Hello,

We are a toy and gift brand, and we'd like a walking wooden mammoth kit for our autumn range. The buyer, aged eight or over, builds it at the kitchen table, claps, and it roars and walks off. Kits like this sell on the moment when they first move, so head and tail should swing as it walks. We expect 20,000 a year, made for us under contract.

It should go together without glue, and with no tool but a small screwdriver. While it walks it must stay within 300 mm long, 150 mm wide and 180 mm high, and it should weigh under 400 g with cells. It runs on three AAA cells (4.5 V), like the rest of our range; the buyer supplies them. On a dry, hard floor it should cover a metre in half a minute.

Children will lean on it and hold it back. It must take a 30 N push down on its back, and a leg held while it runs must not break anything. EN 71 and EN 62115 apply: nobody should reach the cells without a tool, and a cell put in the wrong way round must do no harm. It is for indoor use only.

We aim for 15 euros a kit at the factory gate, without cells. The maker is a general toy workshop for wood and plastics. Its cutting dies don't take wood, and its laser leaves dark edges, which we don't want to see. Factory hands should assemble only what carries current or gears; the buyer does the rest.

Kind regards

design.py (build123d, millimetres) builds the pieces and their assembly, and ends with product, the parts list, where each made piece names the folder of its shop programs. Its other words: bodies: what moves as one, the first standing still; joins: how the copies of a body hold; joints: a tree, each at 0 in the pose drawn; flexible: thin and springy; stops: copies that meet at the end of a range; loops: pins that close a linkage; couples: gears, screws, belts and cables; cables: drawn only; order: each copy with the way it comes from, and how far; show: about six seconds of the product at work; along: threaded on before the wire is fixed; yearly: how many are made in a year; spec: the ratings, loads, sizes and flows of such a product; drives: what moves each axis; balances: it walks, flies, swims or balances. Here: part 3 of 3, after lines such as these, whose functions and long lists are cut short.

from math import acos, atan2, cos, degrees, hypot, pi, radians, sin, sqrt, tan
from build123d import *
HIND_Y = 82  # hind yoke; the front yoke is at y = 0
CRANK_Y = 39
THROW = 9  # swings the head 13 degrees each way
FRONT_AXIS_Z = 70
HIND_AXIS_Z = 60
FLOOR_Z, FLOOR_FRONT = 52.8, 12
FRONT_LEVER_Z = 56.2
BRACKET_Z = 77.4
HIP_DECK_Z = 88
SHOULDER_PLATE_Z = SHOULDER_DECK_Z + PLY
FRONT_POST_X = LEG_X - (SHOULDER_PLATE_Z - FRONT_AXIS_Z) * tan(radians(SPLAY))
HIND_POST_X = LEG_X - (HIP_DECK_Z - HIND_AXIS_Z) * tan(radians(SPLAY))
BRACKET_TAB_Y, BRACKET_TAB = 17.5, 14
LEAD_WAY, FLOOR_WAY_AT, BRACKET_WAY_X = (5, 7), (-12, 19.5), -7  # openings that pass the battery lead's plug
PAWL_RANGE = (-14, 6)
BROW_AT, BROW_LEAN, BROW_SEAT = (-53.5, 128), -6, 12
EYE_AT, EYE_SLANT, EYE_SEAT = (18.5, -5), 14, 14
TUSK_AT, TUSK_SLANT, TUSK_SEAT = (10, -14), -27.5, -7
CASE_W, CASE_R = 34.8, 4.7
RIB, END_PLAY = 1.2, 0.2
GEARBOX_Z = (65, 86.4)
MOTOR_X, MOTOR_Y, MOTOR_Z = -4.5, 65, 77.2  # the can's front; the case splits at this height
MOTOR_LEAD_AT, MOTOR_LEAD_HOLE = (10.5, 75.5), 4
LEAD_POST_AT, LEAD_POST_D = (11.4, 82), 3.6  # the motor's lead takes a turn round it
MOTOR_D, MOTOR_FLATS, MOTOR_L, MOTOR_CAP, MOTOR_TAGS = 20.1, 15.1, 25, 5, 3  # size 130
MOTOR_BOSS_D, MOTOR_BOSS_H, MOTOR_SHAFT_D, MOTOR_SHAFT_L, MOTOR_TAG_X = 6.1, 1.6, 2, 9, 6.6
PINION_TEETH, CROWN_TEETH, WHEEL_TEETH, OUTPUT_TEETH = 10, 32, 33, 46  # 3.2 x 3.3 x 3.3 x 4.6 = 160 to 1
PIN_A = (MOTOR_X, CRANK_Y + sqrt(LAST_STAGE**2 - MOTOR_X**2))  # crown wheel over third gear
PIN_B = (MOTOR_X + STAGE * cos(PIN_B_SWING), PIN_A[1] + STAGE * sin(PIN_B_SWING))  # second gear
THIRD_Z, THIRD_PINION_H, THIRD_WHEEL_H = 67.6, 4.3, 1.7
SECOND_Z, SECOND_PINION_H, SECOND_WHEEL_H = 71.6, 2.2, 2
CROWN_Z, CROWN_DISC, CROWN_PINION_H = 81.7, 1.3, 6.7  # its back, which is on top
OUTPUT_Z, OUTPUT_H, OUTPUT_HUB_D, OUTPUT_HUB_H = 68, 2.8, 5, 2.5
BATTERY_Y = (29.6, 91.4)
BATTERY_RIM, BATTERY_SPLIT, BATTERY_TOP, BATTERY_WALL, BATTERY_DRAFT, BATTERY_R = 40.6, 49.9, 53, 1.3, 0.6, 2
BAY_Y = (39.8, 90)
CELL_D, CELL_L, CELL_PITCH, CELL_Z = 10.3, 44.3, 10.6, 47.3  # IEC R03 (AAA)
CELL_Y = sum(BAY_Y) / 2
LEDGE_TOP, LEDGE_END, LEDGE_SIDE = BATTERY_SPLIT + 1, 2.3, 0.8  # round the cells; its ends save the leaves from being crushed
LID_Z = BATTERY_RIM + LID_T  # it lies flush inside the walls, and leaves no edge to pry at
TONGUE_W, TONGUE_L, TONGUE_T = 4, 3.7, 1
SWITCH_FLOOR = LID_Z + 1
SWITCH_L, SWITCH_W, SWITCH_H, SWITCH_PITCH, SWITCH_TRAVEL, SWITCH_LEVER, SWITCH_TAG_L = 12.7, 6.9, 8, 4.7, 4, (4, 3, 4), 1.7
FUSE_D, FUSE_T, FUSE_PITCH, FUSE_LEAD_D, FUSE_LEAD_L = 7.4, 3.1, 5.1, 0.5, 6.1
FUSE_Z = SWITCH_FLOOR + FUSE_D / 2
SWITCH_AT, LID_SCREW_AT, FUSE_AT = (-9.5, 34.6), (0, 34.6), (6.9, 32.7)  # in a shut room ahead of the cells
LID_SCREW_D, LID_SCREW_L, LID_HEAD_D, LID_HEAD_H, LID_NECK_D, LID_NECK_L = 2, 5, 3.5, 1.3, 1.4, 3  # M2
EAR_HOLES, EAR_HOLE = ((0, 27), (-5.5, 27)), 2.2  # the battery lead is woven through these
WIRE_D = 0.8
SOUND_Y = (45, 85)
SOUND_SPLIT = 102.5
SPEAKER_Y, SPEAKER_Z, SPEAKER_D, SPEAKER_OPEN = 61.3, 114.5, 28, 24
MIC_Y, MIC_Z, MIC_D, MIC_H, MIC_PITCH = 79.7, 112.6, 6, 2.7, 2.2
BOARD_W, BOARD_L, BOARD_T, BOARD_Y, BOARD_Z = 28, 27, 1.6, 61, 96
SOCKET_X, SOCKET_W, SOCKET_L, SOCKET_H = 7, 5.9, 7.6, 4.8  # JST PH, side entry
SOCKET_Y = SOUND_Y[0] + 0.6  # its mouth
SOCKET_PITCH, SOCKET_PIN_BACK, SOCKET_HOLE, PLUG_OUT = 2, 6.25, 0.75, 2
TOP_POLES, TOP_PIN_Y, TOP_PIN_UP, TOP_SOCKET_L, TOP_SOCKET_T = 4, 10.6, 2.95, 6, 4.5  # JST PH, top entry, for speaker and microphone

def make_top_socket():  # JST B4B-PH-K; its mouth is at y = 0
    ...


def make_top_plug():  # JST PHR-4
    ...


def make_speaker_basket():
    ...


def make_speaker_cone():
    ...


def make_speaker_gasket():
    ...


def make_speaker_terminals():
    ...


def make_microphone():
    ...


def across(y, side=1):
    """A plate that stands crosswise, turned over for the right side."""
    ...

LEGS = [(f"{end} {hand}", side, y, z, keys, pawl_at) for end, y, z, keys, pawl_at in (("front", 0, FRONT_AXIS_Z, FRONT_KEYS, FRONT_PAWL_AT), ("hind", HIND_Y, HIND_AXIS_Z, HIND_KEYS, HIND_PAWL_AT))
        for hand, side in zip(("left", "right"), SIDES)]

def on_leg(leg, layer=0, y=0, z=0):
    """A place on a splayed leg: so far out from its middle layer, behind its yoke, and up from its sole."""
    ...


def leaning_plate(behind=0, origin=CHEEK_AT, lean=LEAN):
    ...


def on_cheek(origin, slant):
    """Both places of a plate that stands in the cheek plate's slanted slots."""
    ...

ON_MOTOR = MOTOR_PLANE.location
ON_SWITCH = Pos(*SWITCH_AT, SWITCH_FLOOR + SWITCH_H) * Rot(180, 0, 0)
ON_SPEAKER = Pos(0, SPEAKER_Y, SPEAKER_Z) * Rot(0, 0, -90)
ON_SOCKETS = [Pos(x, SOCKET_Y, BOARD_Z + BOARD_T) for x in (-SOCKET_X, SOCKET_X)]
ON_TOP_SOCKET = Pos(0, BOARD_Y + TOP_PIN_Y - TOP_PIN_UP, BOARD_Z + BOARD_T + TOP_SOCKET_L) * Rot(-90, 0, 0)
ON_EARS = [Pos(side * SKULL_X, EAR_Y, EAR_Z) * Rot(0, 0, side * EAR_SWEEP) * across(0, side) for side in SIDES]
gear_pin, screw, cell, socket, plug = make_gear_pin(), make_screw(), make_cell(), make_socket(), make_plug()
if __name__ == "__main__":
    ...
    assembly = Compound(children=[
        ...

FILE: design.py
        *[place * socket for place in ON_SOCKETS],  # Socket
        *[place * plug for place in ON_SOCKETS],  # Plug
        ON_TOP_SOCKET * make_top_socket(),  # Top socket-1
        ON_TOP_SOCKET * make_top_plug(),  # Top plug-1
        ON_SPEAKER * make_speaker_basket(),  # Speaker-1
        ON_SPEAKER * make_speaker_cone(),  # Speaker cone-1
        ON_SPEAKER * make_speaker_gasket(),  # Speaker gasket-1
        ON_SPEAKER * make_speaker_terminals(),  # Speaker terminals-1
        Pos(0, MIC_Y, MIC_Z) * make_microphone(),  # Microphone-1
    ])


# ================================================================ product
WOOD = ["Floor", "Side wall", "Chest bracket", "Hip deck", "Shoulder deck", "Shoulder plate", "Shoulder key", "Rump former", "Rump belly former",
        "Flank shield", "Hump rib", "Flank rib", "Loin rib", "Rump rib", "Spine", "Stringer", "Chest beam", "King key", "Leg washer", "Front lever", "Hind lever", "Tail",
        "Front inner plate", "Front post plate", "Front pawl", "Front outer plate", "Hind inner plate", "Hind post plate", "Hind pawl", "Hind outer plate",
        "Post key", "Pawl pin", "Shin clip", "Shin wedge", "Skull centre", "Skull side", "Brow plate", "Face plate", "Cheek plate", "Jaw plate", "Neck shelf",
        "Eye plate", "Tusk", "Ear", "Upper trunk plate", "Lower trunk plate", "Upper trunk link", "Lower trunk link", "Trunk ridge", "Trunk tip"]
CASES = ["Gearbox base", "Gearbox lid", "Battery box", "Battery cover", "Battery lid", "Sound box base", "Sound box cover"]
GEARS = ["Motor pinion", "Crown gear", "Second gear", "Third gear", "Output wheel"]
MOTOR, SWITCH, SPEAKER = "small brushed DC motor 130, 6 V, 12500 rpm", "slide switch SPDT, 12.7 x 6.9, 4 mm travel, lever 4, tags cropped to 1.7", "small loudspeaker 28 x 5, 8 ohm, 0.5 W"
X, Y, Z = [1, 0, 0], [0, 1, 0], [0, 0, 1]
MINUS_X, MINUS_Y, MINUS_Z = [-1, 0, 0], [0, -1, 0], [0, 0, -1]


def made(names, material, finish, **more):
    return {name: {"folder": name.lower().replace(" ", "_"), "material": material, "finish": finish, **more} for name in names}


def one(*names):
    return [f"{name}-1" for name in names]


def pair(*names, count=2):
    return [f"{name}-{n + 1}" for name in names for n in range(count)]


def pressed(these, those):
    return [[this, that, "press"] for this in these for that in those]


def pressed_by_side(this, that):
    return [[f"{this}-{n}", f"{that}-{n}", "press"] for n in (1, 2)]


def point(place):
    return list(place.position)


def direction(place, way, length=1):
    """Where an axis of that place points."""
    return list(((place * Pos(*way)).position - place.position) * length)


def put(copies, way=None, travel=25, **more):
    return {"put": [copies] if isinstance(copies, str) else copies, **({"from": way, "travel": travel} if way else {}), **more}


def from_sides(name, travel):
    return [put(f"{name}-1", X, travel), put(f"{name}-2", MINUS_X, travel)]


def from_places(name, places, way, travel):
    return [put(f"{name}-{n + 1}", direction(place, way), travel) for n, place in enumerate(places)]


def wire(finish, *points):
    return {"d": WIRE_D, "finish": f"{finish} plastic", "through": [["frame", list(p)] for p in points]}


bodies, joins, joints, stops, loops, leg_steps = {}, [], [], [], [], []
for n, leg in enumerate(LEGS):
    name, side, yoke_y, axis_z, _, pawl_at = leg
    end, hand = name.split()[0], n % 2 + 1
    inner, post, outer, foot = (f"{end.title()} {piece}-{hand}" for piece in ("inner plate", "post plate", "outer plate", "pawl"))
    pin, clip, wedge, grip = (f"{piece}-{n + 1}" for piece in ("Pawl pin", "Shin clip", "Shin wedge", "Toe grip"))
    keys = [f"Post key-{2 * n + k}" for k in (1, 2)]
    hip, outward, upward = on_leg(leg, 0, 0, axis_z), direction(on_leg(leg), (side, 0, 0)), direction(on_leg(leg), Z)
    bodies[f"{name} leg"], bodies[f"{name} pawl"] = [inner, post, outer, *keys, pin, clip, wedge], [foot, grip]
    # Clip and wedge share one slot and are tight in it as a pair, in both plates
    joins += pressed(keys, [inner, post]) + pressed([pin], [inner, outer]) + pressed([wedge], [outer]) + pressed([grip], [foot])
    # The leg also rocks a little on its neck, and its post has play all round in the deck
    joints += [{"name": f"{name} leg", "type": "turn-slide", "on": f"{end} yoke", "moves": f"{name} leg", "at": point(hip), "axis": direction(hip, X)},
               {"name": f"{name} pawl", "type": "hinge", "on": f"{name} leg", "moves": f"{name} pawl", "at": point(on_leg(leg, 0, *pawl_at)), "axis": direction(hip, X),
                "range": list(PAWL_RANGE), "holds_by": "load", "lifted": True}]
    stops += [{"joint": f"{name} pawl", "at": at, "between": [foot, stop]} for at, stop in zip(PAWL_RANGE, (wedge, clip))]
    post_at = [side * FRONT_POST_X, 0, SHOULDER_PLATE_Z] if end == "front" else [side * HIND_POST_X, HIND_Y, HIP_DECK_Z]
    loops.append({"type": "slot", "between": [f"{name} leg", "frame"], "at": post_at, "axis": direction(hip, X), "along": upward})
    leg_steps += [{"group": f"{name} leg", "steps": [put(inner), put(keys, outward, 8), put(post, outward, 8)]},
                  put(f"@{name} leg", outward, 20, turn={"at": point(hip), "axis": direction(hip, X), "angle": -90 if end == "front" else 90}),
                  put(pin, outward, 12), {"group": f"{name} pawl", "steps": [put(foot), put(grip, outward, 6)]}, put(f"@{name} pawl", outward, 12), put(outer, outward, 12),
                  put(clip, path=[direction(hip, Z, 5.5), direction(hip, (side, 0, 0), 20)]), put(wedge, outward, 20)]

SKULLS, RIBS = one("Skull centre") + pair("Skull side"), one("Hump rib", "Flank rib", "Loin rib", "Rump rib")
HEAD = SKULLS + one("Brow plate", "Face plate", "Cheek plate", "Jaw plate", "Neck shelf", "Upper trunk plate", "Lower trunk plate", "Trunk ridge", "Trunk tip") \
    + pair("Eye plate", "Tusk", "Ear", "Upper trunk link", "Lower trunk link")
UP_THE_FACE, DOWN_THE_FACE = direction(leaning_plate(), Y), direction(leaning_plate(), MINUS_Y)
WHEEL_RATIO = WHEEL_TEETH / PINION_TEETH
PLUG_Z, PLUG_Y = BOARD_Z + BOARD_T + SOCKET_H / 2, SOCKET_Y - PLUG_OUT
TAG_IN, TAG_Z, SWITCH_TAG_Z, FUSE_LEAD_Z = 1.4, LEDGE_TOP + 1, SWITCH_FLOOR + SWITCH_H + 1.2, FUSE_Z + FUSE_LEAD_L - 0.5
ON_LEDGE = (BATTERY_WALL + 0.55 - CASE_W / 2, LEDGE_TOP + 0.6)  # x and z of the channel along the battery box's right wall


def to_plug(x):
    return (x, PLUG_Y - 4, PLUG_Z), (x, PLUG_Y, PLUG_Z)


def battery_lead(way):
    """Out through the box's notch, down and up through its ear, through floor and bracket, and ahead of the gearbox to the right socket."""
    (down_x, ear_y), (up_x, _) = EAR_HOLES
    beside, z = way * 0.45, BATTERY_SPLIT + 0.45
    y, (floor_x, floor_y), bracket_y = ear_y + beside, FLOOR_WAY_AT, BRACKET_TAB_Y + (BRACKET_TAB - LEAD_WAY[0]) / 2
    return ((way * 2.6, BATTERY_Y[0] + 2.8, z + 1), (beside, BATTERY_Y[0] + 1.8, z), (beside, BATTERY_Y[0] + 0.6, z), (down_x + beside, ear_y + 1.4, z + 0.1), (down_x + beside / 2, y, BATTERY_SPLIT - RIB / 2),
            ((down_x + up_x) / 2, y, BATTERY_SPLIT - RIB - 2), (up_x, y, BATTERY_SPLIT - RIB / 2), (up_x - 2, y - 1, z + 0.2), (floor_x + 2.5, floor_y + 2 + beside, z), (floor_x - 1.5, floor_y + beside, FLOOR_Z),
            (floor_x - 3, floor_y + beside, 60), (BRACKET_WAY_X + beside, bracket_y, BRACKET_Z - 4), (BRACKET_WAY_X + beside, bracket_y, BRACKET_Z + 4),
            (-SOCKET_X + way, bracket_y + 1, PLUG_Z - 8), (-SOCKET_X + way, bracket_y + 8, PLUG_Z), *to_plug(-SOCKET_X + way))


def to_top_plug(pole):
    """The last points of a wire into that pole, counted from 0."""
    return [point(ON_TOP_SOCKET * Pos((pole - (TOP_POLES - 1) / 2) * SOCKET_PITCH, -PLUG_OUT - above, SOCKET_H / 2)) for above in (2, 0)]


def speaker_wire(way):
    """In a loop of 50 mm over the board, so that the cover can lie beside the box while it is plugged in."""
    z = SOUND_SPLIT + 3.5 + way / 2
    return ((-8.9, SPEAKER_Y + way * 1.35, SPEAKER_Z - 3.9), (-10.5, SPEAKER_Y - 3 + way, z + 1), (-6, SOUND_Y[0] + 6, z), (5, SOUND_Y[0] + 6, z), (10, SPEAKER_Y - 3, z), (5, SPEAKER_Y + 3, z + 1),
            (way - 2, SPEAKER_Y + 6.5, SOUND_SPLIT + 5.6), *to_top_plug(way > 0))


def microphone_wire(way):
    """In a loop of 50 mm behind the board."""
    y = MIC_Y + way / 2
    return ((way * MIC_PITCH / 2, MIC_Y, MIC_Z - 0.2), (way * MIC_PITCH / 2 - 1, y, MIC_Z - 4), (-6, y, SOUND_SPLIT - 2), (-4, y, BOARD_Z - 2.5), (4, y, BOARD_Z - 2.5), (6.5, y, SOUND_SPLIT - 2),
            (4.5 + way, MIC_Y - 3, SOUND_SPLIT + 4), (2 + way, MIC_Y - 6, SOUND_SPLIT + 6), *to_top_plug(2 + (way > 0)))


def motor_lead(way):
    """From a tag, round the can, once round the post, through the lid and the hip deck's channel, to the left socket."""
    x, y, back = MOTOR_LEAD_AT[0] + way / 2, MOTOR_LEAD_AT[1], MOTOR_Y + MOTOR_L + MOTOR_TAGS - 0.6
    z, hop = MOTOR_Z - way * 0.7, 1.2 if way < 0 else 0  # the far wire hops over the near tag
    behind = [(MOTOR_X + way * MOTOR_TAG_X, back, z)] + ([(MOTOR_X, back, z), (MOTOR_X + MOTOR_TAG_X, back, z + hop)] if hop else [])
    r = LEAD_POST_D / 2 + 0.8
    turn = [(LEAD_POST_AT[0] - r * cos(n * pi / 4), LEAD_POST_AT[1] - r * sin(n * pi / 4), MOTOR_Z - way / 2 + n * 0.3) for n in range(9)]
    return (*behind, (5, back - 0.3, z + hop), (7.7, back - 4, z), *turn, (x - 0.8, y + 2.5, MOTOR_Z + 3.5), (x, y + 0.5, GEARBOX_Z[1] - 3), (x, y - 0.6, GEARBOX_Z[1]), (x, y - 4, HIP_DECK_Z), (x, 60, HIP_DECK_Z),
            (x, PLUG_Y - 2, HIP_DECK_Z), (SOCKET_X + way + 1, PLUG_Y - 8, (HIP_DECK_Z + PLUG_Z) / 2), *to_plug(SOCKET_X + way))


product = {
    "name": "Walking wooden kit",
    "yearly": 20000,
    "pieces": {
        **made(WOOD, "plywood", "maple"),
        **made(CASES, "ABS", "#efdcb4 plastic"),
        **made(GEARS, "acetal (POM)", "white plastic"),
        **made(["Crank"], "PA6", "white plastic"),  # unlike the output wheel, which slips on it; greased with the gears
        **made(["Toe grip"], "rubber", "#e0c898 plastic"),
        **made(["Output shaft"], "cold-heading steel C10C", "zinc steel"),
        **made(["Clutch spring"], "spring steel", "steel"),
        **made(["End contact", "Bridge contact"], "stainless spring steel 301", "nickel", flexible=True, set=True),
        **made(["Board"], "FR4", "green"),  # programmed through its test pads; its voice chip comes with the call recorded
        **{name: {"bought": "TAPPING 2.2x6.5"} for name in ("Gearbox screw", "Cover screw", "Board screw")},
        "Lid screw": {"bought": "captive pan head screw M2 x 5, cross recess, necked", "material": "steel", "finish": "zinc steel", "grams": 0.16,
                      "threads": [{"male": True, "d": LID_SCREW_D, "pitch": 0.4, "from": [0, 0, -LID_NECK_L], "to": [0, 0, -LID_SCREW_L]}]},
        "Lid nut": {"bought": "ISO4032 M2"},
        "Gear pin": {"bought": "ISO2338 2x20"},
        "Cell": {"bought": "CELL AAA", "grams": 11.5},  # alkaline; the buyer supplies them
        "Fuse": {"bought": "resettable fuse MF-R040, holds 0.4 A, trips at 0.8 A", "material": "epoxy", "finish": "yellow plastic", "grams": 0.3},
        "Motor": {"bought": MOTOR, "material": "steel", "finish": "zinc steel", "grams": 16.6},
        "Motor shaft": {"bought": MOTOR, "material": "steel", "finish": "steel", "grams": 0.27},
        "Switch": {"bought": SWITCH, "material": "zinc steel", "finish": "zinc steel", "grams": 1.54},
        "Switch lever": {"bought": SWITCH, "material": "pom", "finish": "black plastic", "grams": 0.3},
        "Speaker": {"bought": SPEAKER, "material": "zinc steel", "finish": "zinc steel", "grams": 5.2},
        "Speaker cone": {"bought": SPEAKER, "material": "paper or polyester film", "finish": "black", "grams": 0.16, "flexible": True},
        "Speaker gasket": {"bought": SPEAKER, "material": "grey board", "finish": "grey", "grams": 0.08},
        "Speaker terminals": {"bought": SPEAKER, "material": "epoxy board with solder pads", "finish": "green", "grams": 0.03},
        "Microphone": {"bought": "electret microphone, 6 mm, -42 dB", "material": "aluminium", "finish": "aluminium", "grams": 0.25},
        "Socket": {"bought": "JST PH socket S2B-PH-K, 2 poles, 2 A", "material": "PA6", "finish": "white plastic", "grams": 0.15},
        "Plug": {"bought": "JST PH plug PHR-2, 2 poles, 2 A", "material": "PA6", "finish": "white plastic", "grams": 0.1},
        "Top socket": {"bought": "JST PH socket B4B-PH-K, 4 poles, 2 A", "material": "PA6", "finish": "white plastic", "grams": 0.25},
        "Top plug": {"bought": "JST PH plug PHR-4, 4 poles, 2 A", "material": "PA6", "finish": "white plastic", "grams": 0.2},
    },
    "bodies": {
        "frame": one("Floor"),
        "crank": one("Crank", "Output shaft", "Output wheel", "Clutch spring"),  # the wheel slips over the crank's dogs when a leg is held
        "third gear": one("Third gear"),
        "second gear": one("Second gear"),
        "crown gear": one("Crown gear"),
        "rotor": one("Motor shaft", "Motor pinion"),
        "front yoke": one("Chest beam", "King key", "Front lever") + pair("Leg washer") + HEAD,
        "hind yoke": one("Hind lever", "Tail"),
        **bodies,
        "switch lever": one("Switch lever"),
    },
    "joins": [
        *pressed(pair("Side wall"), one("Floor", "Chest bracket", "Hip deck", "Shoulder deck", "Rump former", "Gearbox base", "Battery box")),
        *pressed(one("Battery box"), one("Rump belly former")),
        *pressed(pair("Shoulder key"), one("Shoulder deck", "Shoulder plate")),
        *pressed(pair("Flank shield"), one("Hip deck", "Shoulder deck", "Flank rib", "Loin rib")),
        # The stringers' slots also pinch the loin rib, but by its two faces only, since it is cut away for the sound box
        *pressed(pair("Stringer"), one("Hump rib", "Flank rib", "Rump rib", "Hip deck")),
        *pressed(one("Spine"), RIBS[:2]),
        *pressed(one("Chest beam"), one("Front lever", "King key") + pair("Leg washer", "Skull side")),
        *pressed(one("King key"), one("Front lever")),
        *pressed(one("Hind lever"), one("Tail")),
        *pressed(SKULLS, one("Face plate", "Cheek plate", "Jaw plate", "Neck shelf")),
        *pressed(one("Skull centre"), one("Brow plate")),
        *pressed_by_side("Ear", "Skull side"),
        *pressed(one("Cheek plate"), pair("Eye plate", "Tusk", "Upper trunk link")),
        *pressed(one("Jaw plate"), pair("Tusk")),
        *pressed(one("Upper trunk plate"), pair("Upper trunk link", "Lower trunk link") + one("Trunk ridge")),
        *pressed(one("Lower trunk plate"), pair("Lower trunk link") + one("Trunk tip")),
        *joins,
        *pressed(pair("Gear pin"), one("Gearbox base")),  # a light fit, to stand them up; the lid shuts them in
        *pressed(one("Motor pinion"), one("Motor shaft")),
        *pressed(one("Output shaft"), one("Crank")),
        ["Battery cover-1", "Battery box-1", "weld"],  # by ultrasound; it shuts in switch, fuse and nut
        *[[copy, "Battery box-1", "stake"] for copy in pair("End contact", "Bridge contact")],
        *pressed(one("Sound box base"), one("Hip deck")),
        ["Speaker gasket-1", "Sound box cover-1", "glue"],
        ["Microphone-1", "Sound box cover-1", "glue"],
        *[[socket_copy, "Board-1", "solder"] for socket_copy in pair("Socket") + one("Top socket")],
        *pressed_by_side("Plug", "Socket"),  # held by their detents, they pull out by hand
        *pressed(one("Top plug"), one("Top socket")),
    ],

    "joints": [
        {"name": "crank", "type": "hinge", "on": "frame", "moves": "crank", "at": [0, CRANK_Y, OUTPUT_Z], "axis": Z},
        {"name": "third gear", "type": "hinge", "on": "frame", "moves": "third gear", "at": [*PIN_A, THIRD_Z], "axis": Z},
        {"name": "second gear", "type": "hinge", "on": "frame", "moves": "second gear", "at": [*PIN_B, SECOND_Z], "axis": Z},
        {"name": "crown gear", "type": "hinge", "on": "frame", "moves": "crown gear", "at": [*PIN_A, CROWN_Z], "axis": Z},
        {"name": "rotor", "type": "hinge", "on": "frame", "moves": "rotor", "at": point(ON_MOTOR), "axis": MINUS_Y},
        {"name": "front yoke", "type": "hinge", "on": "frame", "moves": "front yoke", "at": [0, 0, FRONT_AXIS_Z], "axis": Z},
        {"name": "hind yoke", "type": "hinge", "on": "frame", "moves": "hind yoke", "at": [0, HIND_Y, HIND_AXIS_Z], "axis": Z},
        *joints,
        {"name": "switch", "type": "slide", "on": "frame", "moves": "switch lever", "at": point(ON_SWITCH), "axis": X, "range": [0, SWITCH_TRAVEL]},
    ],
    "stops": stops,
    "loops": [
        {"type": "slot", "between": ["front yoke", "crank"], "at": [0, CRANK_Y + THROW, FRONT_LEVER_Z], "axis": Z, "along": Y},
        {"type": "slot", "between": ["hind yoke", "crank"], "at": [0, CRANK_Y + THROW, HIND_AXIS_Z], "axis": Z, "along": Y},
        *loops,
    ],
    "couples": [
        {"follows": "third gear", "drive": "crank", "ratio": -OUTPUT_TEETH / PINION_TEETH, "between": one("Third gear", "Output wheel")},
        {"follows": "second gear", "drive": "third gear", "ratio": -WHEEL_RATIO, "between": one("Second gear", "Third gear")},
        {"follows": "crown gear", "drive": "second gear", "ratio": -WHEEL_RATIO, "between": one("Crown gear", "Second gear")},
        {"follows": "rotor", "drive": "crown gear", "ratio": CROWN_TEETH / PINION_TEETH, "between": one("Motor pinion", "Crown gear")},
    ],
    # 0.7 mN m at the motor, 160 to 1 and 65% through the train; the clutch limits the peak. The speed is that of walking; at the rated torque it is 230.
    "drives": [{"joint": "crank", "by": one("Motor", "Motor shaft"), "rated": 0.073, "peak": 0.1, "speed": 270}],
    "balances": True,  # it walks, but has nothing to balance with: it stands on its four feet without power
    # One rail: 4.5 V from three AAA cells, 0.3 A walking and 0.9 A at the start. Cells -> slide switch, which cuts everything -> battery lead -> socket J1 -> reverse guard Q4;
    # it returns through the resettable fuse in the battery box, so that the lead is guarded too.
    # Motor: MOSFET Q1 with flywheel diode D1 -> socket J2 -> motor lead. Speaker: voice chip U2 -> Q2 -> socket J3 -> two wires. Processor U1 works down to 1.8 V.
    # Microphone: two wires -> socket J3 -> amplifier Q3 -> U1; both are fed through the filter R9 and C5, which keeps the motor's ripple out.
    "cables": [
        wire("red", (-CELL_PITCH, BAY_Y[1] - TAG_IN, TAG_Z), (ON_LEDGE[0] + 1.5, BAY_Y[1] - TAG_IN, ON_LEDGE[1]), *[(ON_LEDGE[0], y, ON_LEDGE[1]) for y in (BAY_Y[1] - 4, CELL_Y, BAY_Y[0] + 4)],
             (ON_LEDGE[0] + 2, BAY_Y[0], ON_LEDGE[1]), (SWITCH_AT[0] - 0.3, SWITCH_AT[1] + 3.7, SWITCH_TAG_Z), (*SWITCH_AT, SWITCH_TAG_Z)),
        wire("red", (SWITCH_AT[0] + SWITCH_PITCH, SWITCH_AT[1], SWITCH_TAG_Z), *battery_lead(-1)),
        wire("black", (CELL_PITCH, BAY_Y[0] + TAG_IN, TAG_Z), (CELL_PITCH - 0.5, BAY_Y[0] - 2, SWITCH_TAG_Z), (FUSE_AT[0] + FUSE_PITCH / 2, FUSE_AT[1], FUSE_LEAD_Z)),
        wire("black", (FUSE_AT[0] - FUSE_PITCH / 2, FUSE_AT[1], FUSE_LEAD_Z), *battery_lead(1)),
        wire("red", *motor_lead(-1)),
        wire("black", *motor_lead(1)),
        wire("yellow", *speaker_wire(-1)),
        wire("blue", *speaker_wire(1)),
        wire("white", *microphone_wire(-1)),
        wire("black", *microphone_wire(1)),
    ],
    "order": [
        {"group": "motor", "steps": [put(one("Motor", "Motor shaft")), put("Motor pinion-1", MINUS_Y, 10)]},
        {"group": "gearbox", "steps": [
            put("Gearbox base-1"), put(pair("Gear pin"), Z, 15), put("Crank-1", MINUS_Z, 10), put("Output wheel-1", Z, 20), put("Clutch spring-1", Z, 20), put("Output shaft-1", Z, 25),
            put("Third gear-1", Z, 20), put("Second gear-1", Z, 20), put("@motor", Z, 20), put("Crown gear-1", Z, 15), put("Gearbox lid-1", Z, 15), put(pair("Gearbox screw", count=4), Z, 18)]},
        {"group": "battery box", "steps": [put("Battery box-1"), put(pair("End contact", "Bridge contact"), MINUS_Z, 15), put(one("Fuse", "Lid nut"), Z, 15),
                                           put(one("Switch", "Switch lever"), Z, 18), put("Battery cover-1", Z, 10)]},
        {"group": "front yoke", "steps": [put("Chest beam-1"), put("Front lever-1", Y, 8), put("King key-1", Z, 60)]},
        put("@gearbox"),  # it lies on its back; the right wall then holds each piece as it goes in, so the left wall finds all its tabs in place
        put("Hind lever-1", MINUS_Z, 10),
        put("Side wall-2", MINUS_X, 25),
        put("Chest bracket-1", X, 10),
        put("@front yoke", MINUS_Z, 35),
        {"group": "belly", "steps": [put("@battery box"), put("Floor-1", MINUS_Y, 12)]},
        put("@belly", X, 50),
        put("Side wall-1", X, 25),
        put("Rump belly former-1", Y, 20),
        put("Rump former-1", Z, 30),
        *from_places("Leg washer", [on_leg(leg) * across(0, leg[1]) for leg in LEGS[:2]], X, 15),
        *leg_steps,
        put("Hip deck-1", Z, 35),
        {"group": "sound box cover", "steps": [put("Sound box cover-1"), put(one("Speaker", "Speaker cone", "Speaker gasket", "Speaker terminals"), MINUS_Z, 15), put("Microphone-1", MINUS_Z, 15)]},
        {"group": "board", "steps": [put("Board-1"), put(pair("Socket") + one("Top socket"), Z, 8)]},
        {"group": "sound box", "steps": [put("Sound box base-1"), put("@board", Z, 15), put(pair("Board screw"), Z, 15), put("Top plug-1", Z, 10),
                                         put("@sound box cover", Z, 10), put(pair("Cover screw"), Z, 22)]},
        put("@sound box", Z, 30),
        put(pair("Plug"), MINUS_Y, 8),
        put("Shoulder deck-1", Z, 20),
        put("Shoulder plate-1", Z, 15),
        put(pair("Shoulder key"), Z, 15),
        *from_sides("Flank shield", 20),
        {"group": "back", "steps": [put("Flank rib-1"), put(pair("Stringer") + one("Spine"), MINUS_Z, 45), put([RIBS[0], *RIBS[2:]], Z, 45)]},
        put("@back", Z, 50),
        put("Tail-1", Y, 25),
        {"group": "head", "steps": [
            put("Skull centre-1"), put(one("Face plate", "Cheek plate", "Jaw plate"), DOWN_THE_FACE, 85), put(pair("Skull side"), UP_THE_FACE, 85),
            put("Brow plate-1", direction(leaning_plate(0, BROW_AT, BROW_LEAN), Y), 30), put("Neck shelf-1", Y, 30), *from_places("Ear", ON_EARS, X, 15),
            *from_places("Eye plate", on_cheek(EYE_AT, EYE_SLANT), Y, 40), *from_places("Tusk", on_cheek(TUSK_AT, TUSK_SLANT), MINUS_Y, 25),
            put(pair("Upper trunk link"), MINUS_Y, 10), put("Upper trunk plate-1", Y, 8), put("Trunk ridge-1", MINUS_Y, 18), put(pair("Lower trunk link"), MINUS_Y, 10),
            put("Lower trunk plate-1", Y, 8), put("Trunk tip-1", MINUS_Z, 25)]},
        put("@head", MINUS_Y, 20),
        *[put(copy, MINUS_Z, 15) for copy in pair("Cell", count=3)],
        put("Battery lid-1", MINUS_Y, 4, turn={"at": [0, BATTERY_Y[1] - BATTERY_WALL / 2, LID_Z + TONGUE_T / 2], "axis": X, "angle": 6}),
        put("Lid screw-1", MINUS_Z, 10),
    ],
    "show": [{"move": {"switch": SWITCH_TRAVEL}, "seconds": 0.5}, {"move": {"crank": 1440}, "seconds": 5.5, "steady": True}],
    "spec": {"size": [250, 90, 155], "grams": 317, "volts": 4.5},
}
